We run deliveries on estates, works sites and parks, where staff now carry parcels and tools by van or on foot. We ask for the design of a four-wheeled electric cargo delivery rover that drives itself or is driven remotely.

1. It carries 150 kg, half in each of two separately locked bays. Each bay takes one of our crates, 600 x 300 x 250 mm.
2. One person loads it from its right-hand side, over an edge no more than 600 mm above the ground. An open bay stays open by itself, and the rover can't drive off until both are locked.
3. It pulls our 150 kg trailers: allow 750 N at the hitch. Their drawbars drop an upright pin through a 20 mm hole.
4. It reaches 12 km/h on the level and climbs a 1 in 12 ramp with load and trailer.
5. Its nominal size on the ground is 1300 x 1000 mm. It passes a 1.1 m gate, turns round on a 2 m wide path, and clears a 100 mm high obstacle between its wheels.
6. It runs on 48 V, as our other vehicles do, with 2000 W of drive power, for six hours of mixed duty on a charge.
7. With its payload but no trailer, it stops from top speed within 2.5 m on dry asphalt, also when power fails. Bystanders can stop it by hand.
8. It notices people and obstacles ahead and behind.
9. It works outdoors all year, to IP44.
10. With a flat battery, staff can still push it, open the bays, and charge it with the bays locked.
11. It weighs no more than 130 kg empty.
12. We need 50 a year.

The maker is a medium-sized vehicle builder with machining, fabrication and assembly of its own, and the usual suppliers of castings, mouldings, forgings, extrusions, pressings, printed parts, electronics and finishes.

# The design

**What the brief asks of each wheel**

I reckon with 144 kg empty, 294 kg loaded and 444 kg with the trailer.

- Ramp: 444 x 9.81 x 0.083 = 361 N, plus about 130 N of rolling drag. On a 238 mm wheel radius that is 29 N m a wheel.
- The nominal size leaves 1000 mm across for two wheels and their drives.

**1. Turning round on a 2 m path: skid steering**

Steered front wheels lose. With a 794 mm wheelbase and the inner wheel turned 45 degrees, the outer front wheel runs 1590 mm beside and 794 mm ahead of the turning centre, a circle 3.6 m across. Four fixed wheels turn on the spot. Their outer corners lie 485 mm out and 635 mm along, so they sweep 1.6 m.

The price is scrub. With a track of 796 mm, nearly equal to the wheelbase, drive and side forces are equal, so each is 0.707 x 0.8 x 721 N = 408 N a wheel when loaded. That is 97 N m at the wheel, and it sizes the drive.

**2. Four inboard gearmotors**

A direct hub motor would have to make all 97 N m itself. A 500 W motor gives 1.6 N m at 3000 rpm. Through a 30:1 planetary reducer at 94 per cent that is 45 N m, and 135 N m for seconds. Ramps run on the rated torque and loaded spot turns on the short-time torque. Rated torque lasts to 100 rpm, or 9 km/h; field weakening to 5000 rpm gives 15 km/h.

Motor, brake and encoder reach 250 mm inward from the drive plate. Opposite drives end 46 mm apart, which settles the 546 mm frame width.

**3. The reducer carries torque only**

- Each axle runs in two 6205 bearings, 60 mm apart, in its own housing. Wheel load and scrub put (721 x 113.5 + 408 x 238) / 60 = 3.0 kN on the outer one, against a static rating of 7.8 kN.
- Bending there is 721 x 0.0535 + 408 x 0.238 = 136 N m. In a 25 mm journal that is 89 MPa, and the 118 N m left at the hub's keyway makes about 95 MPa. The axle is C45, but this bending reverses with every turn of the wheel: fatigue at the keyway and at the collar's sharp corner must be worked out before release.
- At 135 N m the key presses on the hub with 10.8 kN over 24 x 3 mm, or 150 MPa. The hub is therefore 7075.
- The axle's nose floats by 0.07 mm in the reducer's keyed bore.
- Wheels are bought 19 x 7.00-8 tyres on steel rims. Their low pressure is the only springing.

**4. Tube frame below, body module above**

A self-supporting sheet body would take the wheel moments in thin panels and bury the battery. I weld a frame of 25 x 25 x 2 steel tube, with rails at belly and deck joined by posts on both sides of each axle. A 6 mm drive plate sits between each pair of posts.

Half the payload on one deck rail, over 644 mm between posts, gives 736 x 0.644 / 8 = 59 N m, or about 63 MPa at a rivet nut's hole. Three times that over a kerb is still under 235 MPa.

Two guide pins under the body lead it onto the deck, and four M6 screws from the wheel arches hold it.

**5. Loading from one side: lids that wrap round**

A roof hatch means lifting a crate over 850 mm. A side door leaves a low slot to reach through. So each lid is one folded sheet that forms roof, right shoulder and upper right wall, hinged at the left roof edge. The loading edge is then 536 mm high. The tighter front bay has 328 mm between its gas spring and the hoop at its inner end, and 291 mm under the lid's ribs.

A gas spring with a friction brake holds each lid. In front, fully open, 120 N x 56.4 mm = 6.8 N m works against about 5.8 N m of weight, and 50 N of friction covers the difference. A sprung bolt locks the lid. A switch on the bolt and a reed switch facing a magnet in the lid must both agree before the rover drives.

**6. Where the mass goes**

- The fixed outer skin is 1.5 mm steel, which stands welding and grinding flush. Hidden panels are 0.8 mm, and the deck beside the floors 1.2 mm.
- Lids, floors and belly pan are 2 mm aluminium: 5.4 kg/m2, against 11.8 for 1.5 mm steel.
- The battery lies on a low tray between the axles, under the rear floor.

**7. Stopping, and living with a flat battery**

Spring-applied brakes of 3 N m hold 90 N m at each wheel. Four give 1513 N, or 5.1 m/s2 loaded, so 15 km/h would end in 1.7 m. But the loaded rover's centre of mass lies about 0.5 m up, so braking unloads the rear wheels until they slide, which makes it about 2 m once the brakes bite. The stop button on the rear brow is out of reach from ahead, so a second one sits on the nose, 650 mm up and in series with it. Either cuts both safe-torque-off channels of all four controllers, and unpowered brakes close.

A service plate in the left rear arch carries the battery isolator, a keyed brake release and a lid lock. The last two work by Bowden cables. The charging socket sits under the rear bumper, outside the bays.

**8. Power, cables and sensing**

The battery is 48 V, 50 Ah. A loaded spot turn draws 4 x 26 = 104 A, under the 125 A main fuse. Long cables run in clips on tray, posts and deck. Those to the hatches in the bulkheads hang in service loops, so that a hatch can be drawn out.

A lidar and a camera sit on the front brow, with two ultrasonic sensors at each end. The lidar leans 8 degrees forward, so its scan meets the ground about 6 m ahead.

**9. Keeping rain out of a hull in two halves**

Two weldments can't meet closely. The body clears the chassis by 2.5 mm and soft foam strips close the joint. Slit valves drain the belly. Battery, drives and switchgear are sealed themselves, and the main board has a gasketed hood.

**Making fifty a year**

Press tools and moulds would stand idle at this number.

- Frame tubes: sawn, drilled, welded in a jig.
- Panels: laser-cut and folded. Bends that meet get corner reliefs; holes over welded parts are oversize.
- Drive plates: laser-cut, then bored and tapped in one set-up.
- Axles, hubs, housings: turned. Bearing seats and the reducer's register are finished in one chucking.
- Lamp housings, lidar plinth, handle brackets, board hood: printed in nylon powder, which needs no supports.
- Lenses: laser-cut acrylic, reversible left to right.
- Bought: wheels, gearmotors, bearings, hinges, gas springs, latches, battery, electronics.

**Assembly and service**

1. Weld and coat the frame; set rivet nuts, plugs and foam.
2. Build each axle and its bearings into a housing on the bench; screw it on from outside.
3. Lift the gearmotor in from below, slide it onto the axle and screw it on; fit the hub.
4. Fit tray, battery and controls with the isolator off, then the floors.
5. Complete the body with lamps, latches, hatches and lids; lower it on.
6. Plug in both hatches from below; close the belly pan; add tow eye and wheels.

Four screws free a floor above battery or electronics.

**Check against the brief**

1. Crates: met; 328 mm for the 300 mm crate, 291 mm for its 250 mm height. Payload: to be tested over kerbs; spread along one floor's rib, 75 kg makes 736 x 0.488 / 8 = 45 N m, or 43 MPa at rest. Over a kerb that triples to 129 MPa. Welded 6063-T6 yields at about 65 MPa, unwelded at 170, so the rib is glued on.
2. Loading: met, 536 mm. Lid balance to be tested; the driving interlock is provided.
3. Trailer: 20 mm hole met, but the sloping tail leaves only about 70 mm above it for the pin; two M6 screws share 750 N. Pull to be tested. Is 70 mm enough for the buyer's pin, or must the eye reach further back?
4. Speed: met by calculation, 15 km/h, capped at 12. Ramp: met, 29 of 45 N m.
5. Size: width met, 970 mm; length missed, 1365 mm. Gate: met. Path: met, 1.6 m. Obstacle: met, 128 mm under the tow screws.
6. 48 V and 4 x 500 W: met. Six hours allows 2400 / 6 = 400 W on average; to be tested.
7. Stopping: about 2 x 0.64 = 1.3 m from the capped 12 km/h, plus the brakes' closing time; to be tested. Stop by hand: met, with a button at each end.
8. Sensing: ahead by lidar, camera and ultrasonics. Behind, the scan rises over low obstacles, so only two ultrasonics with 4 m of reach watch there; to be tested.
9. IP44: to be tested; it rests on many foam joints, which alone guard the computer, router and modem. All-year use: open; LiFePO4 cells mustn't be charged below 0 degrees, so the battery needs a heater, which isn't in the model yet.
10. Flat battery: opening and charging met, by the lid lock's cables and the outside socket. Pushing: the release frees the brakes and rolling drag is about 42 N empty, but the gearmotors' own drag has to be measured.
11. Mass: missed, about 144 kg. I kept the steel skin for its welded seams. It must become 2 mm aluminium, 6.4 kg/m2 lighter but harder to weld, and be glued to the steel bulkheads and hinge rails. Still to be worked out are the glued laps, which must carry the lids and give way as aluminium grows more than steel in the heat, and the lids' gaps and seals over a skin 0.5 mm thicker; the rest of the 14 kg has to be found elsewhere.
12. Fifty a year: met; no piece that we make needs a mould or press tool.

Some points remain. Long spot turns under load will heat the motors: how long they may last must be worked out and set in the controllers. There is no suspension. With an unbraked trailer the stop from 15 km/h would grow to 2.8 m or more, so the controllers cap the speed at 12 km/h, for 2.8 x 0.64 = 1.8 m or more. The length, 65 mm over the nominal, stays a miss, though the turning path still holds. May the buyer's 1300 mm stretch that far, or must the nose come back?

**Next steps**

1. Work out the aluminium skin, the other savings under point 11 and the battery heater, which the model below doesn't have yet, as well as the axle's fatigue and the limit on spot turns, then run the tests named in the check: the release waits for both.
2. Ask the buyer about pin and length: only tow eye and nose wait for the answers.

design.py (build123d, millimetres) builds the pieces and their assembly, and ends with product, the parts list, where each made piece names the folder of its shop programs. Its other words: bodies: what moves as one, the first standing still; joins: how the copies of a body hold; joints: a tree, each at 0 in the pose drawn; stops: copies that meet at the end of a range; loops: pins that close a linkage; couples: gears, screws, belts and cables; rolls: how it runs on the floor; cables: drawn only; order: each copy with the way it comes from, and how far; show: about six seconds of the product at work; along: threaded on before the wire is fixed; carries: the load of its use; yearly: how many are made in a year; spec: the ratings, loads, sizes and flows of such a product; drives: what moves each axis; tools: tool points with their payload; tolerances: datums, sizes and fits that matter, by piece. Part 1 of 4:

FILE: design.py
"""Four-wheeled cargo delivery rover: a folded steel body module with two side-opening bays, on a skid-steered tube chassis.

The rover faces -y, its left side is +x, and the origin lies on the floor midway between the axles.
"""

import math
from collections import namedtuple
from functools import cache

from build123d import *


# ---- Stock
SKIN = 1.5  # steel of the outer body
PANEL, WING = 0.8, 1.2  # steel of the hidden panels, and of the deck beside the floors
ALLOY = 2  # aluminium of lids, floors and belly
PLATE, THICK_PLATE = 4, 8  # body lugs and rib seats; plates that are tapped
LENS, TAPE = 2, 0.6  # acrylic, and the foam tape that bonds and seals it
GASKET, GASKET_GAP = 1.5, 1  # foam sheet, free and as squeezed
TUBE, TUBE_WALL, TUBE_CORNER = 25, 2, 3
SEAM = 0.05  # each welded edge of a panel stands back by this much
SPLIT = 0.5  # and by this much from a free flange, which can give way
BODY_GAP, LIP_GAP = 2.5, 1.5  # where the welded body module passes the welded chassis, and the lips of the pan
HULL_SEAL_W, HULL_SEAL_H, HULL_SQUEEZE = 6, 5, 1.4  # foam strip round the wheel wells
M3_CLEAR, M4_CLEAR, M5_CLEAR, M6_CLEAR, M8_CLEAR = 3.4, 4.5, 5.5, 6.6, 9
M4_LOOSE, M5_LOOSE, M6_LOOSE = 5, 6, 7.5  # where panels meet the welded frame
CLINCH_M4, CLINCH_M6, STUD_M4, STANDOFF_M3 = 5.4, 8.7, 4, 4.2  # holes for self-clinching parts
RIVET_NUT_HOLE, RIVET_NUT_HEAD, RIVET_HOLE = 9, 11, 4.2
WELD_NUT_HOLE = 7  # for the collar of a DIN 929 M5 nut
VENT = RIVET_HOLE  # after welding, a tube's vent can take the rivet of a cable clip

# ---- Wheels
WHEELBASE, TRACK = 794, 796
TYRE_R, TYRE_W, KNOB_H, KNOBS = 238, 174, 8, 22
BEAD_R, RIM_W, RIM_FLANGE, RIM_WEB = 101.5, 114, 11, 3.5  # 8 inch rim
DISC_D, STUD_CIRCLE, STUD_ANGLE, HUB_PILOT = 128, 76, 8, 50
NUT_SEAT_D, NUT_CONE, DISC_HOLE = 12, 60, 16  # the wheel nuts pass through the centre disc to cone seats in the rim
SIDEWALL_RIBS, SIPE = ((128, 75.7), (195, 79.4)), (2.5, 4)  # radius and half width of each rib; width and depth of the cut in a tread block

# ---- Outline of the body, on the inner face of the skin
DECK_Z, BELLY_Z = 522, 142
FRAME_X = 273  # outer face of the rails and posts
HULL_X = FRAME_X + PANEL
BELT_X, BELT_FRONT, BELT_REAR = 408, -571, 546
WALL_LEAN = math.tan(math.radians(6.2))
KNEE_Z = 746  # where the wall turns into the shoulder
ROOF_X, ROOF_Z, ROOF_FRONT, ROOF_REAR = 285, 851, -524, 524
STEP_FRONT, STEP_REAR, STEP_RISE = -61, -29, 26
NOSE_Y, BAND_X, BAND_LOW, BAND_TOP, NOSE_X = -723, 274, 305, 481, 316
BROW_Z, FRONT_BROW_X, FRONT_BROW_Y, REAR_BROW_X, REAR_BROW_Y = 811, 287, -586, 281, 597
TAIL_Y, TAIL_X, BUMPER_TOP, BUMPER_LOW = 632.5, 313, 464, 341
TONGUE = ((174, 448), (157, 416))  # x, z of the steps in the tail's lower edge
BELLY_FRONT, BELLY_REAR = -563, 497
SILL_FRONT, SILL_REAR, SILL_LOW = -152, 152, 328
SILL_FOOT_X, SILL_TAPER = 308, 56  # the slope under the sill narrows toward the belly and clears the tyres
ARCH_Z, ARCH_RUN = 431, 128  # the arch leaves the sill at this height and slants up over this length
FLARE_OUT, FLARE_IN, FLARE_DROP = 23, 9, 18
CAP_X, CAP_Y, CAP_TOP, CAP_LOW, CAP_TIP = 344, -676, 477, 335, 241
CHIN_OUTLINE = ((216, 0), (HULL_X, 58), (HULL_X, 196), (180, 196), (138, 135))  # x, and distance down the slope
BUMPER_OUTLINE = ((HULL_X, 195), (200, 195), (158, 140))
LAMP_W, LAMP_H, LAMP_STUDS = 27, 102, 66
HEADLAMPS = [(side * x, z) for side in (1, -1) for x, z in ((245, 424), (200, 363))]
LIDAR_X, LIDAR_Y, LIDAR_Z, LIDAR_TILT, LIDAR_D, LIDAR_H, PLINTH_D = 177, -526, 865, 8, 90, 38, 107
STOP_X, STOP_Y, STOP_TOP, SHROUD_D = 240, 566, 862, 42
FRONT_STOP_AT = (99, 50)  # second stop button, from the middle of the nose's rake; in line with its way of the junction block
SATELLITE_Y, SATELLITE_D = -497, 40  # flush antenna in the front roof, across from the lidar
LENS_BORDER, FRAME_BAR = 2.5, 12

# ---- Bays and lids
Bay = namedtuple("Bay", "front rear lid_front lid_rear rise outward hinge")  # bulkhead faces, lid edges, roof step, way to the nose or tail, hinge length
FRONT_BAY = Bay(-441, -78, -457, -63, 0, -1, 358)
REAR_BAY = Bay(-12, 469, -27, 484, STEP_RISE, 1, 475)
BAYS = (FRONT_BAY, REAR_BAY)
LID_GAP, LID_PROUD, LID_LOW, LID_OPEN = 2, 2.5, 527, 70
SILL_TOP, OPENING_CHAMFER = 536, 25
SILL_TUBE, SILL_TUBE_WALL = 12, 1  # behind the loading edge
HANDLE_Z, HANDLE_D, HANDLE_WALL, HANDLE_OUT, HANDLE_RUN, HANDLE_INSET = 575, 25, 1.5, 48, 48, 44
HINGE_LEAF, HINGE_T, KNUCKLE_R, HINGE_HOLE, HINGE_PITCH, HINGE_END = 38, 2.5, 5, 30, 80, 15  # piano hinge 76 x 2.5
RIB, RIB_GAP, RIB_DEPTH = 5, 10, 18
BEAM, BEAM_WALL, BEAM_AT = 30, 2, -240  # tube between the ribs that keeps a lid from twisting, from the hinge pin
SPRING_ON_LID, SPRING_ON_BODY, BALL_RISE = (-210, -20), (-45, -70), 11  # gas spring's balls from the hinge pin
LATCH_X, LATCH_Z, LATCH_LENGTH, LATCH_SCREWS, BOLT, BOLT_OUT, BOLT_STROKE = -366, 572, 45, 34, 10, 16, 10
BOLT_H, BOLT_RAMP, STRIKER = 14, (9, 13), (20, 16)  # ramp along and up the bolt; the rib's level edge, each side of it and below it
LATCH_SET, LATCH_PLATE = 2, (40, 80)  # a latch is set up or down by this much, until the lid squeezes its seals
LID_SWITCH_AT, LID_SWITCH_D, LID_SWITCH_OUT = 30, 6, 7  # nose of a latch's reed switch: above the bolt, across, out of the bulkhead
MAGNET_D, MAGNET_HOLE = 6, 6.4  # glued into the outer rib, where it faces that nose while the lid is shut
SEAL_W, SEAL_H, SEAL_SQUEEZE, SEAL_IN = 6, 3.5, 1, 2  # foam strip before it is squeezed, by how much, and from the bulkhead's face
FLANGE, FOOT = 30, 25  # bulkhead flanges under the skin and on the deck
HATCH_W, HATCH_H, HATCH_Z, HATCH_LAP = 330, 190, 675, 20

# ---- Frame
POST_OFFSET = 75  # each side of an axle
RAIL_HOLES = (-370, -60, 60, 370)
CROSS_HOLES, TOW_HOLES = (-170, 170), (-40, 40)
BODY_SCREW_X, BODY_HOLE, BODY_LUG, FOOT_PLATE = 296, 10, (36, 30), (32, 23)  # the body module is screwed on from the wheel arches
BODY_WASHER = 3
GUIDE_D, GUIDE_LENGTH, GUIDE_HEAD, GUIDE_HOLE = 10, 20, (16, 2), 13  # two cone pins lead it onto the deck
DECK_CLIP_X, RAIL_PLUG = 206, 4
DRAIN, DRAINS_Y = 10, (-520, -WHEELBASE / 2, 0, WHEELBASE / 2)  # a drain valve in each field of the belly

# ---- Drive, measured outward from the drive plate's outer face
DRIVE_PLATE, DRIVE_PLATE_TOP, PILOT_D, DRIVE_CIRCLE, MOTOR_FRAME = 6, 300, 70, 90, 80
HOUSING_FLANGE_D, HOUSING_FLANGE, HOUSING_D, HOUSING_END, HOUSING_PILOT, HOUSING_WAIST = 106, 10, 62, 87, 5.5, 46
REGISTER_D, REGISTER, SPIGOT = 60, 4, 3.5  # H7 recess in the housing, which centres the reducer's spigot on the bearings
AXLE_D, BEARING_D, BEARING_W, BEARING_AT = 25, 52, 15, (4, 64)  # bearing 6205 C3
JOURNAL_D, SEAT_D = AXLE_D + 0.006, BEARING_D - 0.015  # amid k5 and M7: together they take 0.014 of the bearing's 0.02 of clearance
COLLAR_D, COLLAR_END, SEAL_AT, SHAFT_SEAL_W = 32, 90, 80, 7  # seal 32 x 52 x 7
AXLE_NOSE_D, AXLE_START, AXLE_SHOULDER, AXLE_END = 24, -41, -1, 126
NOSE_PLAY, HUB_PLAY = 0.07, 0.01  # the nose floats by more than the register can be off centre; the hub slides on
CIRCLIP_D, CIRCLIP_T, CIRCLIP_GROOVE = 23.9, 1.2, 1.3  # DIN 471 25 x 1.2
Key = namedtuple("Key", "width height length depth at")  # DIN 6885 A
DRIVE_KEY, HUB_KEY = Key(8, 7, 32, 4, -22), Key(8, 7, 32, 4, 108)
HUB_D, HUB_BOSS, HUB_BACK, HUB_FACE, HUB_RECESS_D, HUB_RECESS = 98, 48, 127, 137, 34, 127
END_DISC_D, END_DISC, END_DISC_HOLE = 32, 6, 10.5
AXLE_THREAD, AXLE_HOLE = 22, 27
FIT, BREAK = 0.02, 0.5  # play of a key or a pilot; chamfer on machined edges
REDUCER_END, MOTOR_END, BRAKE_END, ENCODER_END, RATIO = -110, -200, -232, -250, 30

# ---- Equipment
TRAY_X, TRAY_Y, TRAY_RIM, TRAY_WINDOW = 204, 337, 30, (350, 180)
CLIP_D, CLIP_T, CLIP_AT, RIM_CLIPS_Y, RIM_CLIP_UP = 22, 1.5, 22, (-110, 35), 19
BATTERY, BATTERY_Y, STRAP_X, STRAP_W, STRAP_FOOT = (400, 230, 170), 168, 130, 30, 26
Unit = namedtuple("Unit", "size sockets")  # a cased unit, and where its sockets stand on its top
CONTROLLER = Unit((84, 106, 36), {"supply": (0, 38), "bus in": (-28, 14), "bus out": (28, 14), "motor": (-18, -32), "encoder": (22, -32)})
CONVERTER = Unit((70, 126, 35), {"plus": (16, 46), "minus": (16, 16), "out": (-16, 30), "enable": (-16, 54)})
FUSE_BLOCK = Unit((70, 96, 32), {"plus": (20, 34), "minus": (-12, 34), "converter": (-24, 4), 0: (-24, -30), 1: (-8, -30), 2: (8, -30), 3: (24, -30)})
CONTACTOR = Unit((56, 56, 58), {"in": (-12, 14), "out": (12, -4), "coil": (-14, -16)})
MAIN_FUSE = Unit((34, 66, 28), {"in": (0, 22), "out": (0, -22), "branch": (0, 0)})
CHARGE_FUSE = Unit((34, 50, 28), {"in": (0, -14), "out": (0, 14)})
COMPUTER = Unit((150, 96, 48), {"supply": (-55, -30), "network": (-25, -30), "camera": (5, -30), "speaker": (32, -30), "microphone": (56, -30)})
ROUTER = Unit((100, 66, 28), {"supply": (-32, -18), "computer": (32, -18), "lidar": (-32, 18), "modem": (0, -18), "antenna": (32, 18)})
MODEM = Unit((84, 50, 24), {"network": (26, 0), "cellular": (-28, 10), "satellite": (-4, -10)})
JUNCTION = Unit((260, 28, 22), {k: (18 * k - 117, 0) for k in range(14)})
EAR, EAR_T, SOCKET_D, SOCKET_H = 12, 3, 13, 10
CONTROLLERS_AT = [(x, -238) for x in (50, 150, -50, -150)]  # in the order of the wheels
CONVERTER_AT, FUSE_BLOCK_AT, CONTACTOR_AT, MAIN_FUSE_AT, CHARGE_FUSE_AT = (-38, -70), (48, -98), (165, -110), (110, -32), (165, -22)
BOARD, BOARD_AT, BOARD_CORNER, BOARD_INSET, BOARD_LIFT = (110, 150, 1.6), (-138, -70), 3, 6, 10
COVER_ROOM, COVER_H, COVER_WALL, COVER_VENT = 2, 48, 3, (20, 0)  # sealed hood over the board, with a gland above each plug
GLAND, GLAND_NUT = 16, 5
BOARD_PLUGS = {"supply": (32, 58), "battery": (-30, 60), "rear": (-42, 23), "front": (-42, -22), "drives": (30, -60), "contactor": (-30, -60)}
COMPUTER_AT, ROUTER_AT, MODEM_AT, JUNCTION_AT = (75, 20), (-90, 52), (-90, -14), (0, -72)  # on the front hatch, as seen from the nose's side
CHARGE_SOCKET_AT, KEY_SWITCH_AT = (-80, 50), (80, 50)  # under the rear bumper, in reach while the lids are locked
SONAR_HOLE, SONAR_BARREL, SONAR_DEPTH, FRONT_SONAR_Z, REAR_SONAR = 19.5, 30, 34, 405, (215, 400)
WEDGE_D, WEDGE_H, WEDGE_SLOT = 28, 12, 25  # a pair of wedges aims each front sensor straight ahead
Control = namedtuple("Control", "at depth outlets outlet_d")  # a quarter-turn control at y, z in the left rear arch; outlets up and inward
ISOLATOR = Control((570, 390), 45, [(12, 35), (-12, 35)], 13)
BRAKE_RELEASE = Control((550, 460), 55, [(up, inward) for up in (12, -12) for inward in (38, 48)], 8)
CONTROL_W, CONTROL_NECK, CONTROL_TURN, LID_LOCK_AT = 50, 32, 90, (603, 436)
SERVICE_PLATE, SERVICE_PLATE_AT = (120, 140), (560, 425)
SPEAKER_AT, SPEAKER_SCREWS, SONAR_LEAD_AT = (-570, 420), 62, (-640, 405)  # y, z in the front wheel wells

# ---- Derived places
AXLE_Y = WHEELBASE / 2
RAIL_X = FRAME_X - TUBE / 2
RAIL_LENGTH = WHEELBASE + 2 * POST_OFFSET + TUBE
POST_LENGTH = DECK_Z - BELLY_Z - 2 * TUBE
POSTS_Y = [end * AXLE_Y + way * POST_OFFSET for end in (-1, 1) for way in (-1, 1)]
DECK_CROSS_Y = (FRONT_BAY.front + FOOT / 2, REAR_BAY.front + FOOT / 2, REAR_BAY.rear - FOOT / 2)
TRAY_Z = BELLY_Z + TUBE + ALLOY
PAN_NOSE, PAN_TAIL = NOSE_Y + LIP_GAP + ALLOY, TAIL_Y - LIP_GAP - ALLOY
PAN_LIP_FRONT, PAN_LIP_REAR = BAND_LOW + 16, BUMPER_TOP + 10
WHEEL_AT = TRACK / 2 - FRAME_X
STATIONS = [(side, end) for side in (1, -1) for end in (-1, 1)]  # front left, rear left, front right, rear right
X, Y, Z = Vector(1, 0, 0), Vector(0, 1, 0), Vector(0, 0, 1)
UP = (Align.CENTER, Align.CENTER, Align.MIN)
DOWN = (Align.CENTER, Align.CENTER, Align.MAX)


def on_wall(y, z):
    """The point of the left wall at y and z."""
    return Vector(BELT_X - WALL_LEAN * (z - DECK_Z), y, z)


def on_roof_edge(y, rise=0):
    return Vector(ROOF_X - WALL_LEAN * rise, y, ROOF_Z + rise)


def at_height(a, b, z):
    return a + (b - a) * ((z - a.Z) / (b.Z - a.Z))


def in_plane(a, b, c, point):
    """The point moved along y into the plane through a, b and c."""
    normal = (b - a).cross(c - a)
    return point + Y * (normal.dot(a - point) / normal.Y)


def other(point):
    """The same point on the other side of the rover."""
    return Vector(-point.X, point.Y, point.Z)


def on_side(point, side):
    return point if side > 0 else other(point)


def across(*points):
    """A symmetric outline from its left half."""
    return [*points, *[other(p) for p in reversed(points)]]


band_low, band_top = Vector(BAND_X, NOSE_Y, BAND_LOW), Vector(BAND_X, NOSE_Y, BAND_TOP)
front_brow, rear_brow = Vector(FRONT_BROW_X, FRONT_BROW_Y, BROW_Z), Vector(REAR_BROW_X, REAR_BROW_Y, BROW_Z)
nose_belt, tail_belt = Vector(NOSE_X, at_height(band_top, front_brow, DECK_Z).Y, DECK_Z), Vector(TAIL_X, TAIL_Y, DECK_Z)
front_belt, rear_belt = on_wall(BELT_FRONT, DECK_Z), on_wall(BELT_REAR, DECK_Z)
front_peak, rear_peak = on_roof_edge(ROOF_FRONT), on_roof_edge(ROOF_REAR, STEP_RISE)
front_knee = in_plane(nose_belt, front_belt, front_brow, on_wall(0, KNEE_Z))
rear_knee = in_plane(tail_belt, rear_belt, rear_brow, on_wall(0, KNEE_Z + STEP_RISE))
step_roof = (on_roof_edge(STEP_FRONT), on_roof_edge(STEP_REAR, STEP_RISE))
step_knee = (on_wall(STEP_FRONT, KNEE_Z), on_wall(STEP_REAR, KNEE_Z + STEP_RISE))
front_arch = (on_wall(SILL_FRONT - ARCH_RUN, DECK_Z), on_wall(SILL_FRONT, ARCH_Z), on_wall(SILL_FRONT, SILL_LOW))
rear_arch = (on_wall(SILL_REAR + ARCH_RUN, DECK_Z), on_wall(SILL_REAR, ARCH_Z), on_wall(SILL_REAR, SILL_LOW))
front_flare_tip, rear_flare_tip = (belt + Vector(FLARE_OUT, FLARE_IN, -FLARE_DROP) for belt in (front_belt, rear_belt))
bumper_corner = Vector(BAND_X, TAIL_Y, BUMPER_TOP)
cap_top, cap_low = Vector(CAP_X, CAP_Y, CAP_TOP), Vector(CAP_X, CAP_Y, CAP_LOW)
chin = (Vector(HULL_X, PAN_NOSE, BAND_LOW), Vector(HULL_X, BELLY_FRONT, BELLY_Z))
heel = (Vector(HULL_X, PAN_TAIL, BUMPER_LOW), Vector(HULL_X, BELLY_REAR, BELLY_Z))
Corner = namedtuple("Corner", "belt_end belt_side knee brow peak")
FRONT_CORNER = Corner(nose_belt, front_belt, front_knee, front_brow, front_peak)
REAR_CORNER = Corner(tail_belt, rear_belt, rear_knee, rear_brow, rear_peak)


# ---------------------------------------------------------------- Sheet-metal and modelling features
def edges_of(points):
    return list(zip(points, [*points[1:], points[0]]))


def normal_of(points):
    return sum((a.cross(b) for a, b in edges_of(points)), Vector()).normalized()


def facing(points, way):
    """The outline, in the order that makes it face the given way."""
    return list(points) if normal_of(points).dot(way) > 0 else list(reversed(points))


def inset(points, by):
    """A flat outline with its edges moved inward, all by one amount or each by its own."""
    normal = normal_of(points)
    amounts = by if isinstance(by, list) else [by] * len(points)
    inward = [normal.cross(b - a).normalized() for a, b in edges_of(points)]
    moved = []
    for k, point in enumerate(points):
        u, v, p, q = inward[k - 1], inward[k], amounts[k - 1], amounts[k]
        c = u.dot(v)
        moved.append(point + (u * (p - c * q) + v * (q - c * p)) / (1 - c * c))
    return moved


def beside(line, by, normal=Z):
    """An open line, moved to its left as seen from `normal`."""
    ways = [normal.cross(b - a).normalized() for a, b in zip(line, line[1:])]
    return [p + (u + v) * (by / (1 + u.dot(v))) for p, u, v in zip(line, [ways[0], *ways], [*ways, ways[-1]])]


def standing_back(points, parted=()):
    """How far each edge of an outline stands back: by its own gap along each (line, gap), on either side of the rover, else as a weld seam."""
    left = lambda p: Vector(abs(p.X), p.Y, p.Z)
    return [next((gap for line, gap in parted if left(a) in line and left(b) in line), SEAM) for a, b in edges_of(points)]


def face_of(points):
    return Face(Wire.make_polygon(points))


def plane_of(points, way):
    """A sketch plane in the middle of a facet, facing the given way, with its x axis level."""
    normal = normal_of(facing(points, way))
    level = Z.cross(normal) if abs(normal.Z) < 0.999 else X
    return Plane(sum(points, Vector()) / len(points), x_dir=level, z_dir=normal)


def folded(facets, thickness, way, edge=None, radius=None, parted=()):
    """A folded sheet. Each facet after the first is bent from the earlier one with which it shares an edge.

    The facets lie on one face of the sheet, and the metal lies toward `way` of the first. The inner bend radius is one thickness unless given.
    """
    radius = radius or thickness
    facets = [facing(facets[0], way), *map(list, facets[1:])]
    backs_of = lambda facet: [edge] * len(facet) if edge else standing_back(facet, parted)
    backs, bends = [backs_of(facets[0])], []
    for child in range(1, len(facets)):
        parent, i, a, b = next(
            (p, i, a, b)
            for p in range(child)
            for i, (a, b) in enumerate(edges_of(facets[p])) if a in facets[child] and b in facets[child]
        )
        if (a, b) in edges_of(facets[child]):
            facets[child].reverse()
        backs.append(backs_of(facets[child]))
        j = edges_of(facets[child]).index((b, a))
        along, normal, next_normal = (b - a).normalized(), normal_of(facets[parent]), normal_of(facets[child])
        angle, convex = normal.get_angle(next_normal), normal.cross(next_normal).dot(along) > 0
        backs[parent][i] = backs[child][j] = (radius if convex else radius + thickness) * math.tan(math.radians(angle / 2))
        bends.append((parent, i, child, j, along, normal, angle, convex))
    flats = [inset(facet, back) for facet, back in zip(facets, backs)]
    with BuildPart() as sheet:
        for flat in flats:
            extrude(face_of(flat), amount=thickness, dir=normal_of(flat))
        for parent, i, child, j, along, normal, angle, convex in bends:
            (a, b), (d, c) = edges_of(flats[parent])[i], edges_of(flats[child])[j]
            shared = [sum(point in (facets[p][k], edges_of(facets[p])[k][1]) for p, k, *_ in bends) > 1 for point in edges_of(facets[parent])[i]]
            start = a + along * (max(0, (c - a).dot(along)) + 2 * thickness * shared[0])  # bends that meet stop short, as a corner relief
            end = b + along * (min(0, (d - b).dot(along)) - 2 * thickness * shared[1])
            centre = start + normal * (-radius if convex else radius + thickness)
            revolve(face_of([start, end, end + normal * thickness, start + normal * thickness]), Axis(centre, along if convex else -along), angle)
    return sheet.part


def turned(*profile):
    """The half section of a round piece about z, from (radius, z) corners."""
    return face_of([Vector(r, 0, z) for r, z in profile])


def mirrored(piece):
    with BuildPart() as twin:
        mirror(piece, about=Plane.YZ)
    return twin.part


def seat(point, way, x_dir=None):
    """Places a piece at a point, with its z axis along `way`."""
    return Location(Plane(point, x_dir=x_dir, z_dir=way))


def both_sides(plane, thickness):
    """Places a flat piece on the left, and the same piece turned over on the right."""
    return [Location(plane), seat(other(plane.origin + plane.z_dir * thickness), -other(plane.z_dir), other(plane.x_dir))]


def flat_piece(points, plane, thickness):
    """A flat cut piece in the coordinates of its own plane."""
    with BuildPart() as piece:
        extrude(face_of([plane.to_local_coords(p) for p in points]), amount=thickness, dir=Z)
    return piece.part


# ---------------------------------------------------------------- Body module
front_brow_plane = plane_of(across(front_brow, front_peak), Z).offset(SKIN)
rear_brow_plane = plane_of(across(rear_brow, rear_peak), Z).offset(SKIN)
rake_plane = plane_of(across(band_top, nose_belt, front_brow), -Y)
front_stop_plane = rake_plane.shift_origin(rake_plane.from_local_coords(FRONT_STOP_AT)).offset(SKIN)


def on_brow(plane, x, y):
    """The point of a brow's outer face above x and y."""
    point = Vector(x, y, 0)
    return point + Z * (plane.z_dir.dot(plane.origin - point) / plane.z_dir.Z)


lidar_plane = Plane((LIDAR_X, LIDAR_Y, LIDAR_Z), x_dir=X).rotated((LIDAR_TILT, 0, 0))
plinth_fixings = [
    *[Plane((LIDAR_X + x, LIDAR_Y + 24, ROOF_Z + SKIN), x_dir=X) for x in (-38, 38)],
    *[Plane(on_brow(front_brow_plane, LIDAR_X + x, LIDAR_Y - 14), x_dir=X, z_dir=front_brow_plane.z_dir) for x in (-38, 38)],
]
satellite_place = Pos(-LIDAR_X, SATELLITE_Y, ROOF_Z + SKIN)


def make_nose_panel():
    rake = across(band_top, nose_belt, front_brow)
    band = across(band_low, band_top)
    brow = across(front_brow, front_peak)
    roof = across(front_peak, on_roof_edge(FRONT_BAY.lid_front - LID_GAP))
    with BuildPart() as panel:
        add(folded([rake, band, brow, roof], SKIN, -Y, parted=[([band_low], SEAM), ([band_low, band_top, nose_belt], BODY_GAP)]))
        for x, z in HEADLAMPS:  # studs and lead of each lamp
            with Locations(seat((x, NOSE_Y, z), Y, X)):
                Hole(4.5, 2 * SKIN)
                with GridLocations(0, LAMP_STUDS, 1, 2):
                    Hole(M4_CLEAR / 2, 2 * SKIN)
        with Locations(*plinth_fixings):
            Hole(M4_CLEAR / 2, 2 * SKIN)
        with Locations(satellite_place):
            Hole(SATELLITE_D / 2 + 0.25, 2 * SKIN)
        with Locations(front_stop_plane):
            Hole(STOP_HOLE / 2, 2 * SKIN)
        with BuildSketch(Plane(on_brow(front_brow_plane, LIDAR_X, LIDAR_Y - 17), x_dir=X, z_dir=front_brow_plane.z_dir)):
            SlotOverall(44, 28)  # way for the lidar's and the camera's leads
        extrude(amount=-SKIN, mode=Mode.SUBTRACT)
    return panel.part


tongue = [Vector(x, TAIL_Y, z) for x, z in TONGUE]


def make_tail_panel():
    back = across(tail_belt, rear_brow)
    brow = across(rear_brow, rear_peak)
    roof = across(rear_peak, on_roof_edge(REAR_BAY.lid_rear + LID_GAP, STEP_RISE))
    with BuildPart() as panel:
        add(folded([back, brow, roof], SKIN, Y))
        with BuildSketch(Plane(on_brow(rear_brow_plane, STOP_X, STOP_Y), x_dir=X, z_dir=rear_brow_plane.z_dir).offset(-SKIN / 2)):
            SlotOverall(52, 36, rotation=90)  # the stop button's shroud stands upright in it
        extrude(amount=SKIN, both=True, mode=Mode.SUBTRACT)
    return panel.part


apron = facing(across(tail_belt, bumper_corner, *tongue), Y)


def make_tail_apron():
    """Stitched to the tail panel from inside, so that their seam shows along the belt line."""
    backs = standing_back(apron, [([tail_belt], SEAM), ([tail_belt, bumper_corner, *tongue], BODY_GAP)])
    return flat_piece(inset(apron, backs), plane_of(apron, Y), SKIN)


arch_line = [rear_belt, *rear_arch, *reversed(front_arch), front_belt]
arch_gaps = [([front_arch[2], rear_arch[2]], SPLIT), (arch_line, BODY_GAP)]


def make_left_wall():
    wall = [front_knee, *step_knee, rear_knee, *arch_line]
    front_shoulder = [front_knee, step_knee[0], step_roof[0], front_peak]
    rear_shoulder = [step_knee[1], rear_knee, rear_peak, step_roof[1]]
    with BuildPart() as panel:
        add(folded([wall, front_shoulder, rear_shoulder], SKIN, X, parted=arch_gaps))
    return panel.part


def make_right_wall():
    front, rear = FRONT_BAY.lid_front - LID_GAP, REAR_BAY.lid_rear + LID_GAP
    front_top, rear_top = on_wall(front, KNEE_Z), on_wall(rear, KNEE_Z + STEP_RISE)
    opening = [
        on_wall(front, SILL_TOP + OPENING_CHAMFER), on_wall(front + OPENING_CHAMFER, SILL_TOP), on_wall(rear - OPENING_CHAMFER, SILL_TOP),
        on_wall(rear, SILL_TOP + OPENING_CHAMFER),
    ]
    wall = [front_knee, front_top, *opening, rear_top, rear_knee, *arch_line]
    front_cheek = [front_knee, front_top, on_roof_edge(front), front_peak]
    rear_cheek = [rear_top, rear_knee, rear_peak, on_roof_edge(rear, STEP_RISE)]
    with BuildPart() as panel:
        add(folded([[other(p) for p in facet] for facet in (wall, front_cheek, rear_cheek)], SKIN, -X, parted=arch_gaps))
    return panel.part


step_facet = facing([*step_roof, *reversed(step_knee)], X)
step_plane = plane_of(step_facet, X)


def make_shoulder_step():
    return flat_piece(inset(step_facet, [SEAM + 0.3 * (a.Y == b.Y == STEP_FRONT) for a, b in edges_of(step_facet)]), step_plane, SKIN)


def make_step_strip():
    post = [*step_knee, on_wall(STEP_REAR, SILL_TOP), on_wall(STEP_FRONT, SILL_TOP)]
    with BuildPart() as strip:
        add(folded([across(*step_roof), [other(p) for p in step_facet], [other(p) for p in post]], SKIN, Z))
    return strip.part


def corner_facets(corner):
    """The upright facet of a corner and the triangle above it, both facing out."""
    low = DECK_Z + 2 * SPLIT
    upright = [at_height(corner.belt_end, corner.brow, low), at_height(corner.belt_side, corner.knee, low), corner.knee, corner.brow]
    return facing(upright, X), facing([corner.brow, corner.knee, corner.peak], X)


def corner_panes(corner):
    """The outlines of a corner's lenses, from the bottom up: one window or three lamps, then the triangle."""
    count = 1 if corner is FRONT_CORNER else 3
    rungs = [
        (corner.belt_end + (corner.brow - corner.belt_end) * (k / count), corner.belt_side + (corner.knee - corner.belt_side) * (k / count))
        for k in range(count + 1)
    ]
    return [*[facing([*a, *reversed(b)], X) for a, b in zip(rungs, rungs[1:])], corner_facets(corner)[1]]


@cache
def corner_frame(corner):
    """Lies inside the line of the skin, so that the lenses on it come flush."""
    with BuildPart() as frame:
        add(folded(corner_facets(corner), SKIN, -X))
        for pane in corner_panes(corner):
            extrude(face_of(inset(pane, FRAME_BAR)), amount=SKIN, dir=-normal_of(pane), mode=Mode.SUBTRACT)
    return frame.part


def make_front_corner_frame_left():
    return corner_frame(FRONT_CORNER)


def make_front_corner_frame_right():
    return mirrored(corner_frame(FRONT_CORNER))


def make_rear_corner_frame_left():
    return corner_frame(REAR_CORNER)


def make_rear_corner_frame_right():
    return mirrored(corner_frame(REAR_CORNER))


def lens(corner, k):
    pane = corner_panes(corner)[k]
    with BuildPart() as piece:
        add(flat_piece(inset(pane, LENS_BORDER), plane_of(pane, X), LENS))
        fillet(piece.edges().filter_by(Axis.Z), 1)
    return piece.part


def lens_tape(corner, k):
    pane = corner_panes(corner)[k]
    with BuildPart() as tape:
        add(flat_piece(inset(pane, LENS_BORDER + 0.5), plane_of(pane, X), TAPE))
        add(flat_piece(inset(pane, FRAME_BAR), plane_of(pane, X), TAPE), mode=Mode.SUBTRACT)
    return tape.part


def pane_places(corner, k, lift=TAPE, thickness=LENS):
    return both_sides(plane_of(corner_panes(corner)[k], X).offset(lift), thickness)


def make_sensor_window():
    return lens(FRONT_CORNER, 0)


def make_front_indicator_lens():
    return lens(FRONT_CORNER, 1)


def make_reversing_lens():
    return lens(REAR_CORNER, 0)


def make_tail_lens():
    return lens(REAR_CORNER, 1)


def make_rear_indicator_lens():
    return lens(REAR_CORNER, 2)


def make_upper_indicator_lens():
    return lens(REAR_CORNER, 3)


POCKET, POCKET_WALL, POCKET_RIM, LEAD_HOLE = 12, 3.5, 7, 9  # lamp housings
MOUNT = (180, FRAME_BAR - POCKET_RIM, 1.2)  # foam tape that holds a housing and lets it grow in the heat


def pocket_plane(pane):
    """The floor of the pocket behind a lens, at the point furthest from the pocket's walls."""
    plane = plane_of(pane, X)
    if len(pane) == 3:
        sides = [(b - a).length for a, b in edges_of(pane)]
        plane.origin = sum((pane[k - 1] * side for k, side in enumerate(sides)), Vector()) / sum(sides)
    return plane.offset(-SKIN - MOUNT[2] - POCKET)


@cache
def lamp_housing(corner):
    """A printed box behind the corner frame, with a pocket for each lens"""
    with BuildPart() as housing:
        for facet in corner_facets(corner):
            inward = -normal_of(facet)
            rim = inset(facet, [0 if {a.Z, b.Z} == {corner.brow.Z, corner.knee.Z} else POCKET_RIM for a, b in edges_of(facet)])
            extrude(face_of([p + inward * (SKIN + MOUNT[2]) for p in rim]), amount=POCKET + POCKET_WALL, dir=inward)
        for pane in corner_panes(corner):
            extrude(face_of(inset(pane, FRAME_BAR)), amount=SKIN + MOUNT[2] + POCKET, dir=-normal_of(pane), mode=Mode.SUBTRACT)
            with Locations(pocket_plane(pane)):
                Hole(LEAD_HOLE / 2, POCKET)
    return housing.part


def mount_places(corner):
    """Behind both long bars of a corner's frame, left and then right."""
    upright = corner_facets(corner)[0]
    bars = [(a, b) for a, b in edges_of(inset(upright, (POCKET_RIM + FRAME_BAR) / 2)) if abs(a.Z - b.Z) > MOUNT[0]]
    inward = -normal_of(upright)
    return [seat(on_side((a + b) / 2 + inward * SKIN, side), on_side(inward, side), on_side(b - a, side)) for side in (1, -1) for a, b in bars]


def make_housing_tape():
    with BuildPart() as tape:
        Box(*MOUNT, align=UP)
    return tape.part


def make_front_lamp_housing_left():
    return lamp_housing(FRONT_CORNER)


def make_front_lamp_housing_right():
    return mirrored(lamp_housing(FRONT_CORNER))


def make_tail_lamp_housing_left():
    return lamp_housing(REAR_CORNER)


def make_tail_lamp_housing_right():
    return mirrored(lamp_housing(REAR_CORNER))


PLINTH_DECK, CAMERA_Z, CAMERA_D, INSERT_M4 = 4, 843, 12, (5, 8)
LIDAR_SCREWS = [(20, 0), (-20, 0), (0, 24)]
PLINTH_REBATE_D = 98  # the gasket lies outside the screws


def under_brow(lift=0, bore=0):
    """What lies under the outer face of brow and roof round the plinth, with that face lifted."""
    with BuildPart() as block:
        with Locations((LIDAR_X, LIDAR_Y, ROOF_Z + SKIN + lift)):
            Box(2 * PLINTH_D, 2 * PLINTH_D, PLINTH_D, align=DOWN)
            if bore:
                Hole(bore / 2)
        split(bisect_by=front_brow_plane.offset(lift), keep=Keep.BOTTOM)
    return block.part


def make_plinth_gasket():
    with BuildPart() as gasket:
        with Locations((LIDAR_X, LIDAR_Y, BROW_Z)):
            Cylinder(PLINTH_D / 2 - 0.25, PLINTH_D, align=UP)
        add(under_brow(GASKET, PLINTH_REBATE_D + 0.5), mode=Mode.INTERSECT)
        add(under_brow(), mode=Mode.SUBTRACT)
    return gasket.part


def make_lidar_plinth():
    """An upright drum that sits over the fold between brow and roof, with its top leaning forward."""
    with BuildPart() as plinth:
        with Locations((LIDAR_X, LIDAR_Y, BROW_Z)):
            Cylinder(PLINTH_D / 2, PLINTH_D, align=UP)
        split(bisect_by=lidar_plane, keep=Keep.BOTTOM)
        fillet(plinth.edges().filter_by(GeomType.ELLIPSE), 1.5)
        add(under_brow(), mode=Mode.SUBTRACT)
        add(under_brow(GASKET_GAP, PLINTH_REBATE_D), mode=Mode.SUBTRACT)
        with BuildSketch(lidar_plane.offset(-PLINTH_DECK)):
            with Locations((0, -3)):
                RectangleRounded(54, 84, 16)
        extrude(amount=PLINTH_D, dir=-Z, mode=Mode.SUBTRACT)
        with Locations(lidar_plane):
            with Locations(*LIDAR_SCREWS):
                Hole(M4_CLEAR / 2, PLINTH_DECK + 1)
            with Locations((0, -14)):
                Hole(8, PLINTH_DECK + 1)
        with Locations(*plinth_fixings):
            Hole(INSERT_M4[0] / 2, INSERT_M4[1] + 2)
        with Locations(seat((LIDAR_X, LIDAR_Y - PLINTH_D / 2, CAMERA_Z), Y, X)):
            Hole(CAMERA_D / 2 + 0.15, 14)
    return plinth.part


STOP_FLOOR, STOP_HOLE, SHROUD_BORE = STOP_TOP - 24, 22.3, 31.5
SHROUD_SLOT, SHROUD_SLOTS = (7, 14), (40, 100, 3)  # drains down the brow: width and height; first angle, spread and number


def make_stop_shroud():
    """A dark collar on the rear brow; even when pressed, the button's head stands 10 out of it, to be gripped and twisted."""
    with BuildPart() as shroud:
        with Locations((STOP_X, STOP_Y, STOP_TOP)):
            Cylinder(SHROUD_D / 2, 60, align=DOWN)
        fillet(shroud.edges().sort_by(Axis.Z)[-1], 1.5)
        split(bisect_by=rear_brow_plane)
        with Locations((STOP_X, STOP_Y, STOP_FLOOR - 3)):
            Cylinder(SHROUD_BORE / 2 + 1.75, STOP_TOP - STOP_FLOOR, align=UP)
            Cylinder(SHROUD_BORE / 2, 30, align=DOWN, mode=Mode.SUBTRACT)
            Hole(STOP_HOLE / 2, 4)
        with Locations((STOP_X, STOP_Y, STOP_FLOOR)):
            Cylinder(SHROUD_BORE / 2, 40, align=UP, mode=Mode.SUBTRACT)
            with PolarLocations(SHROUD_D / 2 - 1, SHROUD_SLOTS[2], *SHROUD_SLOTS[:2], endpoint=True):
                Box(11, *SHROUD_SLOT, align=UP, mode=Mode.SUBTRACT)
    return shroud.part


# ---------------------------------------------------------------- Black trim of the chassis
def flare_facets(belt, tip, arch):
    """The three facets that follow an arch; the last runs out to a point at the sill."""
    top, bend, low = arch
    out = Vector(FLARE_OUT, math.copysign(FLARE_IN, belt.Y), -FLARE_DROP)
    return [[belt, top, top + out, tip], [top, bend, bend + out, top + out], [bend, low, bend + out]]


def make_front_flare_left():
    with BuildPart() as flare:
        add(folded([*flare_facets(front_belt, front_flare_tip, front_arch), [front_belt, front_flare_tip, nose_belt]], SKIN, -Z))
    return flare.part


def make_front_flare_right():
    return mirrored(make_front_flare_left())


def make_rear_flare_left():
    with BuildPart() as flare:
        add(folded([*flare_facets(rear_belt, rear_flare_tip, rear_arch), [rear_belt, rear_flare_tip, tail_belt]], SKIN, -Z))
    return flare.part


def make_rear_flare_right():
    return mirrored(make_rear_flare_left())


front_gusset = facing([nose_belt, cap_top, front_flare_tip], X)
rear_gusset = facing([tail_belt, bumper_corner, rear_flare_tip], Y)


def make_front_gusset():
    return flat_piece(inset(front_gusset, SEAM), plane_of(front_gusset, X), SKIN)


def make_rear_gusset():
    return flat_piece(inset(rear_gusset, SEAM), plane_of(rear_gusset, Y), SKIN)


cap_facet = [band_top, cap_top, cap_low, band_low]
cap_plane = plane_of(cap_facet, X)
front_sonar = Vector(cap_plane.origin.X, cap_plane.origin.Y, FRONT_SONAR_Z)  # on the cap's inner face
CAP_ANGLE = cap_plane.z_dir.get_angle(-Y)
WEDGE_STACK = 2 * WEDGE_H + SKIN / math.cos(math.radians(CAP_ANGLE))


def make_corner_cap_left():
    tip = at_height(*chin, CAP_TIP) + Y * 8  # on the well's face
    with BuildPart() as cap:
        add(folded([cap_facet, [band_top, cap_top, nose_belt], [band_low, cap_low, tip]], SKIN, X))
        with BuildSketch(cap_plane.shift_origin(front_sonar)):
            SlotOverall(WEDGE_SLOT, SONAR_HOLE)  # the ultrasonic sensor's barrel passes at a slant
        extrude(amount=2 * SKIN, both=True, mode=Mode.SUBTRACT)
    return cap.part


def make_corner_cap_right():
    return mirrored(make_corner_cap_left())


def make_sensor_wedge():
    """A collar with one face at the cap's slant; the sensor's nut draws two of them against the cap"""
    with BuildPart() as wedge:
        Cylinder(WEDGE_D / 2, 2 * WEDGE_H, align=DOWN)
        Hole(SONAR_HOLE / 2)
        split(bisect_by=Plane.XY.offset(-WEDGE_H).rotated((0, CAP_ANGLE, 0)))
    return wedge.part


def slope_plane(slope):
    """The outer face of the chin or the heel, from its top edge, with y running down the slope."""
    down = (slope[1] - slope[0]).normalized()
    out = X.cross(down) * math.copysign(1, slope[0].Y)
    return Plane(Vector(0, slope[0].Y, slope[0].Z) + out * ALLOY, x_dir=down.cross(out), z_dir=out)


chin_plane, heel_plane = slope_plane(chin), slope_plane(heel)
TRIM_STUDS = [(-235, 160), (235, 160), (-170, 40), (170, 40)]  # flush studs
rear_sonars = [Vector(side * REAR_SONAR[0], PAN_TAIL + 2 * ALLOY, REAR_SONAR[1]) for side in (1, -1)]
inlet_planes = [heel_plane.shift_origin(heel_plane.from_local_coords(at)).offset(ALLOY) for at in (CHARGE_SOCKET_AT, KEY_SWITCH_AT)]
pan_screws = [*[(side * RAIL_X, y) for side in (1, -1) for y in RAIL_HOLES], *[(x, POSTS_Y[0]) for x in CROSS_HOLES]]
tow_screws = [(x, POSTS_Y[3]) for x in TOW_HOLES]


sill_root = [Vector(SILL_FOOT_X, y, BELLY_Z) for y in (SILL_FRONT + SILL_TAPER, SILL_REAR - SILL_TAPER)]
sill_slope = [*sill_root, rear_arch[2] - X * SPLIT, front_arch[2] - X * SPLIT]


def make_belly_pan():
    """Belly, chin, heel and both sill slopes in one sheet; lips at both ends stand behind the body's edges."""
    belly = across(chin[1], Vector(HULL_X, sill_root[0].Y, BELLY_Z), *sill_root, Vector(HULL_X, sill_root[1].Y, BELLY_Z), heel[1])
    front_lip, rear_lip = across(chin[0], Vector(HULL_X, PAN_NOSE, PAN_LIP_FRONT)), across(heel[0], Vector(HULL_X, PAN_TAIL, PAN_LIP_REAR))
    with BuildPart() as pan:
        add(folded([belly, across(*chin), front_lip, across(*heel), rear_lip, sill_slope, [other(p) for p in sill_slope]], ALLOY, -Z))
        with Locations(*[(x, y, BELLY_Z) for x, y in pan_screws + tow_screws]):
            Hole(M6_LOOSE / 2, 2 * ALLOY)
        with Locations(chin_plane, heel_plane):
            with Locations(*TRIM_STUDS):
                Hole(M5_CLEAR / 2, 2 * ALLOY)
        with Locations(*[(0, y, BELLY_Z) for y in DRAINS_Y]):
            Hole(DRAIN / 2, 2 * ALLOY)
        with Locations(*[seat(p, Y) for p in rear_sonars], *inlet_planes):
            Hole(SONAR_HOLE / 2 + 0.75, 3 * ALLOY)
    return pan.part


def make_chin_band():
    with BuildPart() as band:
        with BuildSketch():
            Polygon(*[(p.X, p.Y) for p in facing(across(*[Vector(x, y) for x, y in CHIN_OUTLINE]), Z)], align=None)
            with Locations(*TRIM_STUDS):
                Circle(STUD_M4 / 2, mode=Mode.SUBTRACT)
        extrude(amount=ALLOY)
    return band.part


def make_rear_bumper():
    y = PAN_TAIL + ALLOY
    fold = in_plane(heel_plane.origin, heel_plane.origin + X, heel_plane.origin + heel_plane.y_dir, Vector(HULL_X, 0, 0))
    fold += heel_plane.y_dir * ((y - fold.Y) / heel_plane.y_dir.Y)
    top = [Vector(min(p.X + SPLIT, fold.X), y, p.Z - SPLIT) for p in (bumper_corner, *tongue)]
    slope = [heel_plane.origin + X * x + heel_plane.y_dir * down for x, down in BUMPER_OUTLINE]
    with BuildPart() as bumper:
        add(folded([across(fold, *top), across(fold, *slope)], ALLOY, Y, radius=2 * ALLOY))
        with Locations(heel_plane):
            with Locations(*TRIM_STUDS):
                Hole(STUD_M4 / 2, 2 * ALLOY)
        with Locations(*[seat(p, Y) for p in rear_sonars], *inlet_planes):
            Hole(SONAR_HOLE / 2, 2 * ALLOY)  # ultrasonic sensors, charging socket and key switch
    return bumper.part


# ---------------------------------------------------------------- Lids
def section(bay, y, offset=0):
    """The body's section at y, moved outward by offset: left foot, knee and roof edge, then the right ones."""
    return inset(across(on_wall(y, DECK_Z), on_wall(y, KNEE_Z + bay.rise), on_roof_edge(y, bay.rise)), -offset)


def hinge_pin(bay, y=None):
    edge = on_roof_edge((bay.front + bay.rear) / 2 if y is None else y, bay.rise)
    return edge + Vector(-KNUCKLE_R - SPLIT, 0, LID_PROUD - KNUCKLE_R)


def lid_line(bay, y, offset=LID_PROUD, low=LID_LOW):
    """A line under the lid at y: its start at the hinge, roof edge, knee and lower end."""
    *_, roof, knee, foot = section(bay, y, offset)
    return [Vector(hinge_pin(bay).X - 3, y, roof.Z), roof, knee, at_height(knee, foot, low)]


def hinge_holes(bay):
    count = bay.hinge // HINGE_PITCH + 1
    return [(bay.hinge - 2 * HINGE_END) * (k / (count - 1) - 0.5) for k in range(count)]


def handle_feet(bay):
    """The planes of the handle's two feet on the lid's outer face, each with x toward the other."""
    points = [lid_line(bay, y, LID_PROUD + ALLOY, HANDLE_Z)[3] for y in (bay.lid_front + HANDLE_INSET, bay.lid_rear - HANDLE_INSET)]
    return [Plane(p, x_dir=way, z_dir=(-1, 0, WALL_LEAN)) for p, way in zip(points, (Y, -Y))]


def lid(bay):
    a, b = lid_line(bay, bay.lid_front), lid_line(bay, bay.lid_rear)
    outer, inner = (a, b) if bay.outward < 0 else (b, a)
    cut = OPENING_CHAMFER - 5
    wall = [outer[2], at_height(outer[2], outer[3], LID_LOW + cut), outer[3] - Y * (bay.outward * cut), inner[3], inner[2]]
    with BuildPart() as shell:
        add(folded([[a[0], a[1], b[1], b[0]], [a[1], a[2], b[2], b[1]], wall], ALLOY, Z))
        with Locations(*[hinge_pin(bay) + Vector(-HINGE_HOLE, y, KNUCKLE_R) for y in hinge_holes(bay)]):
            Hole(STUD_M4 / 2, 2 * ALLOY)  # flush studs for the hinge
        with Locations(*handle_feet(bay)):
            Hole(M6_CLEAR / 2, 2 * ALLOY)
    return shell.part


def make_front_lid():
    return lid(FRONT_BAY)


def make_rear_lid():
    return lid(REAR_BAY)


HANDLE_BORE, HANDLE_SPIGOT, INSERT_M6 = HANDLE_D - 2 * HANDLE_WALL, 20, (7, 12)


def make_handle_bracket():
    with BuildPart() as bracket:
        with BuildLine():
            FilletPolyline((0, 0, 0), (0, 0, 14), (22, 0, HANDLE_OUT), (HANDLE_RUN, 0, HANDLE_OUT), radius=16)
        with BuildSketch():
            Circle(HANDLE_D / 2)
        sweep()
        with Locations(seat((HANDLE_RUN, 0, HANDLE_OUT), X)):
            Cylinder(HANDLE_BORE / 2 - 0.15, HANDLE_SPIGOT, align=UP)
        chamfer(bracket.faces().sort_by(Axis.X)[-1].edges(), 1)
        Hole(INSERT_M6[0] / 2, INSERT_M6[1] + 3)
    return bracket.part


def handle_length(bay):
    return bay.lid_rear - bay.lid_front - 2 * (HANDLE_INSET + HANDLE_RUN)


def handle_bar(bay):
    with BuildPart() as bar:
        Cylinder(HANDLE_D / 2, handle_length(bay), align=UP)
        Hole(HANDLE_BORE / 2)
    return bar.part


def make_front_handle_bar():
    return handle_bar(FRONT_BAY)


def make_rear_handle_bar():
    return handle_bar(REAR_BAY)


# ---------------------------------------------------------------- Wheels, with z outward from the drive plate
def station(side, end):
    return seat((side * FRAME_X, end * AXLE_Y, TYRE_R), X * side, Y * side)


def wheel_studs(z):
    return [Pos(0, 0, z) * place for place in PolarLocations(STUD_CIRCLE / 2, 4, STUD_ANGLE)]


def make_tyre():
    """Knobby 19 x 7.00-8: five rows of blocks, each row half a pitch from the next."""
    crown, half, bead, wall = TYRE_R - KNOB_H, TYRE_W / 2, RIM_W / 2, 6
    rows = [(0, crown, 0, 30, 44, 0), (36, crown - 4, 13, 28, 46, 0.5), (66, crown - 18, 42, 17, 48, 0)]  # offset, radius, lean, width, length, phase
    outside = [(BEAD_R + RIM_FLANGE + 1, bead + 7), (135, half - 7), (168, half), (194, half - 7), (crown - 18, 66), (crown - 4, 36), (crown, 0)]
    inside = [
        (BEAD_R, bead - 12), (118, bead - 2), (138, half - 8 - wall), (168, half - wall), (191, half - 13), (crown - 23, 62), (crown - 10, 35),
        (crown - wall, 0),
    ]
    with BuildPart() as tyre:
        with BuildSketch(Plane.XZ.shift_origin((0, 0, WHEEL_AT))):
            with BuildLine():
                for line in (outside, inside):
                    Spline(*line, *[(r, -z) for r, z in reversed(line[:-1])])
                for s in (1, -1):
                    Polyline(*[(r, s * z) for r, z in (inside[0], (BEAD_R, bead), (outside[0][0], bead), outside[0])])
            make_face()
            with Locations(*[(r, s * z) for r, z in SIDEWALL_RIBS for s in (1, -1)]):
                Circle(2)
        revolve(axis=Axis.Z)
        with BuildPart(mode=Mode.PRIVATE) as pitch:
            for offset, radius, lean, width, length, phase in rows:
                for s in {1, -1} if offset else {1}:
                    root = Plane(Rot(0, 0, 360 / KNOBS * phase) * Pos(radius, 0, WHEEL_AT + s * offset) * Rot(0, 90 - s * lean, 0))
                    with BuildSketch(root.offset(-4)):
                        RectangleRounded(width + 3, length + 3, 6)
                    extrude(amount=KNOB_H + 3.5, taper=12)
                    with Locations(root.offset(KNOB_H)):
                        Box(SIPE[0], length / 2, SIPE[1], align=DOWN, mode=Mode.SUBTRACT)
        with PolarLocations(0, KNOBS):
            add(pitch.part)
    return tyre.part

def make_rim():
    """Pressed steel rim 8 x 4.5, with a deep dish on both sides of its web."""
    t, lip, web = 2, BEAD_R + RIM_FLANGE, (HUB_FACE, HUB_FACE + RIM_WEB)
    halves = []
    for s, face in ((1, web[1]), (-1, web[0])):
        edge = WHEEL_AT + s * RIM_W / 2
        dish = [
            (HUB_PILOT / 2 + 0.1, face - s * BREAK), (HUB_PILOT / 2 + 0.1 + BREAK, face), (70, face), (84, face + s * 12), (88, edge - s * 20),
            (BEAD_R - t, edge - s * 14), (BEAD_R - t, edge + s), (BEAD_R + 2, edge + s * 5), (lip, edge + s * 6),
        ]
        halves.append([*dish, (lip, edge), (BEAD_R, edge), (BEAD_R, edge - s * 15), (90, edge - s * 21.5), (86, face + s * 11), (71, face - s * 1.5)])
    with BuildPart() as rim:
        revolve(turned(*halves[0], *reversed(halves[1])), Axis.Z)
        with Locations(*wheel_studs(web[1])):
            CounterSinkHole(M8_CLEAR / 2, NUT_SEAT_D / 2, 2 * RIM_WEB, NUT_CONE)
        with Locations(seat((-86, 0, web[1] + 14), X.rotate(Axis.Y, -30))):
            Cylinder(5, 8, align=UP)  # valve, leaning out of the dish
            Cylinder(3.5, 22, align=UP)
    return rim.part


def make_centre_disc():
    """Trim that is taped to the rim, outside the nuts' grip."""
    with BuildPart() as disc:
        with BuildSketch():
            Circle(DISC_D / 2)
            with Locations(*wheel_studs(0)):
                Circle(DISC_HOLE / 2, mode=Mode.SUBTRACT)
        extrude(amount=ALLOY)
    return disc.part


def make_headlamp_body():
    """LED strip lamp: a flat bezel with two M4 studs and a lead at its back. The studs' bosses set the gasket's squeeze."""
    with BuildPart() as lamp:
        with BuildSketch():
            SlotOverall(LAMP_H, LAMP_W, rotation=90)
        extrude(amount=3)
        with BuildSketch(Plane.XY.offset(1)):
            SlotOverall(LAMP_H - 5, LAMP_W - 5, rotation=90)
        extrude(amount=2, mode=Mode.SUBTRACT)
        with GridLocations(0, LAMP_STUDS, 1, 2):
            Cylinder(5.5, GASKET_GAP, align=DOWN)
            Hole(STUD_M4 / 2)
        Cylinder(4, 8, align=DOWN)
    return lamp.part


def make_headlamp_gasket():
    with BuildPart() as gasket:
        with BuildSketch(Plane.XY.offset(-GASKET_GAP)):
            SlotOverall(LAMP_H - 1, LAMP_W - 1, rotation=90)
            SlotOverall(LAMP_H - 13, LAMP_W - 13, rotation=90, mode=Mode.SUBTRACT)
        extrude(amount=GASKET)
    return gasket.part


def make_headlamp_lens():
    with BuildPart() as cover:
        with BuildSketch(Plane.XY.offset(1)):
            SlotOverall(LAMP_H - 5, LAMP_W - 5, rotation=90)
        extrude(amount=1.5)
        with Locations((0, 0, 2.5)):
            with GridLocations(0, 15, 1, 6):
                Cone(7, 3.5, 1.5, align=UP)  # one lens for each LED
    return cover.part


def make_lidar():
    with BuildPart() as lidar:
        Cylinder(LIDAR_D / 2, LIDAR_H, align=UP)
        fillet(lidar.edges().sort_by(Axis.Z)[-1], 1.5)
        with Locations(*LIDAR_SCREWS):
            Hole(2, 9)
        with Locations((0, -14)):
            Cylinder(6, 8, align=DOWN)
    return lidar.part


# ---------------------------------------------------------------- Tube frame
def tube(length, nuts=(), vent=False):
    """Frame tube along z about its middle, with seats for rivet nuts in its +y face."""
    with BuildPart() as piece:
        with BuildSketch():
            RectangleRounded(TUBE, TUBE, TUBE_CORNER)
            RectangleRounded(TUBE - 2 * TUBE_WALL, TUBE - 2 * TUBE_WALL, TUBE_CORNER - TUBE_WALL, mode=Mode.SUBTRACT)
        extrude(amount=length / 2, both=True)
        for z in nuts:
            with Locations(seat((0, TUBE / 2, z), Y)):
                CounterSinkHole(RIVET_NUT_HOLE / 2, RIVET_NUT_HEAD / 2, 2 * TUBE_WALL, 90)
        if vent:
            with Locations(seat((0, TUBE / 2, 0), Y)):
                Hole(VENT / 2, 2 * TUBE_WALL)
    return piece.part


def laid(point, along, up):
    return seat(point, along, up.cross(along))


CROSS_LENGTH, OUTRIGGER_LENGTH = 2 * (FRAME_X - TUBE), 126


def make_rail():
    return tube(RAIL_LENGTH, RAIL_HOLES)


def make_cross_member():
    return tube(CROSS_LENGTH, CROSS_HOLES)


def make_deck_cross_member():
    """A guide pin of the body enters its top; the two vents in its underside take cable clips."""
    with BuildPart() as member:
        add(tube(CROSS_LENGTH))
        with Locations(seat((0, -TUBE / 2, 0), -Y)):
            Hole(GUIDE_HOLE / 2, 2 * TUBE_WALL)
        with Locations(*[seat((0, TUBE / 2, way * DECK_CLIP_X), Y) for way in (-1, 1)]):
            Hole(VENT / 2, 2 * TUBE_WALL)
    return member.part


def make_rail_plug():
    with BuildPart() as plug:
        for size, corner, length in ((TUBE, TUBE_CORNER, RAIL_PLUG), (TUBE - 2 * TUBE_WALL, TUBE_CORNER - TUBE_WALL, -13)):
            with BuildSketch():
                RectangleRounded(size, size, corner)
            extrude(amount=length)
        fillet(plug.faces().sort_by(Axis.Z)[-1].edges(), 1.6)
        Box(16, 16, 13, align=DOWN, mode=Mode.SUBTRACT)
    return plug.part


def make_tow_cross_member():
    return tube(CROSS_LENGTH, TOW_HOLES)


def make_post():
    return tube(POST_LENGTH, vent=True)


def make_outrigger():
    return tube(OUTRIGGER_LENGTH, vent=True)


def drive_screws(z, first):
    """Four places on the drive's screw circle: from 0 degrees into the plate, from 45 into the reducer."""
    return [Pos(0, 0, z) * place for place in PolarLocations(DRIVE_CIRCLE / 2, 4, first)]


def make_drive_plate():
    with BuildPart() as plate:
        with BuildSketch():
            with Locations((0, BELLY_Z + TUBE - TYRE_R)):
                Rectangle(2 * POST_OFFSET - TUBE, DRIVE_PLATE_TOP - BELLY_Z - TUBE, align=(Align.CENTER, Align.MIN))
            Circle(PILOT_D / 2, mode=Mode.SUBTRACT)  # H7: centres the housing
        extrude(amount=-DRIVE_PLATE)
        chamfer(plate.edges().filter_by(GeomType.CIRCLE).sort_by(Axis.Z)[-1], BREAK)
        with Locations(*drive_screws(0, 45)):
            Hole(M6_CLEAR / 2)
        with Locations(*drive_screws(0, 0)):
            Hole(3)  # M6
    return plate.part


# ---------------------------------------------------------------- Inner panels of the chassis
WING_Z, TRIM_BACK, GROMMET_HOLE, MICROPHONE_HOLE = DECK_Z - WING, 0.85, 10, 12
body_screws = [(side * BODY_SCREW_X, y) for side in (1, -1) for y in DECK_CROSS_Y[::2]]
guide_pins = [(0, y) for y in DECK_CROSS_Y[::2]]
well_plane = Plane((FRAME_X, 0, 0), x_dir=Y, z_dir=X)


def wheel_well(outline, axle_y):
    with BuildPart() as well:
        with BuildSketch() as blank:
            Polygon(*[(p.X, p.Y) for p in inset(facing([Vector(y, z) for y, z in outline], Z), SEAM)], align=None)
            fillet([v for v in blank.vertices() if v.Y < BAND_LOW + 1 or abs(v.Y - BUMPER_LOW) < 1], 2 * ALLOY)  # clears the pan's bends
            with Locations((axle_y, TYRE_R)):
                Circle(HOUSING_FLANGE_D / 2 + 1.5, mode=Mode.SUBTRACT)
        extrude(amount=PANEL)
    return well.part


def arch_edge(sill_y):
    """The well's edge toward the sill, a little beyond the arch liner."""
    way = math.copysign(1, sill_y)
    return [
        (sill_y - (SILL_TAPER + 6) * way, BELLY_Z), (sill_y - 6 * way, SILL_LOW), (sill_y - 6 * way, ARCH_Z + 3),
        (sill_y + way * (ARCH_RUN - 10), WING_Z + SEAM),
    ]
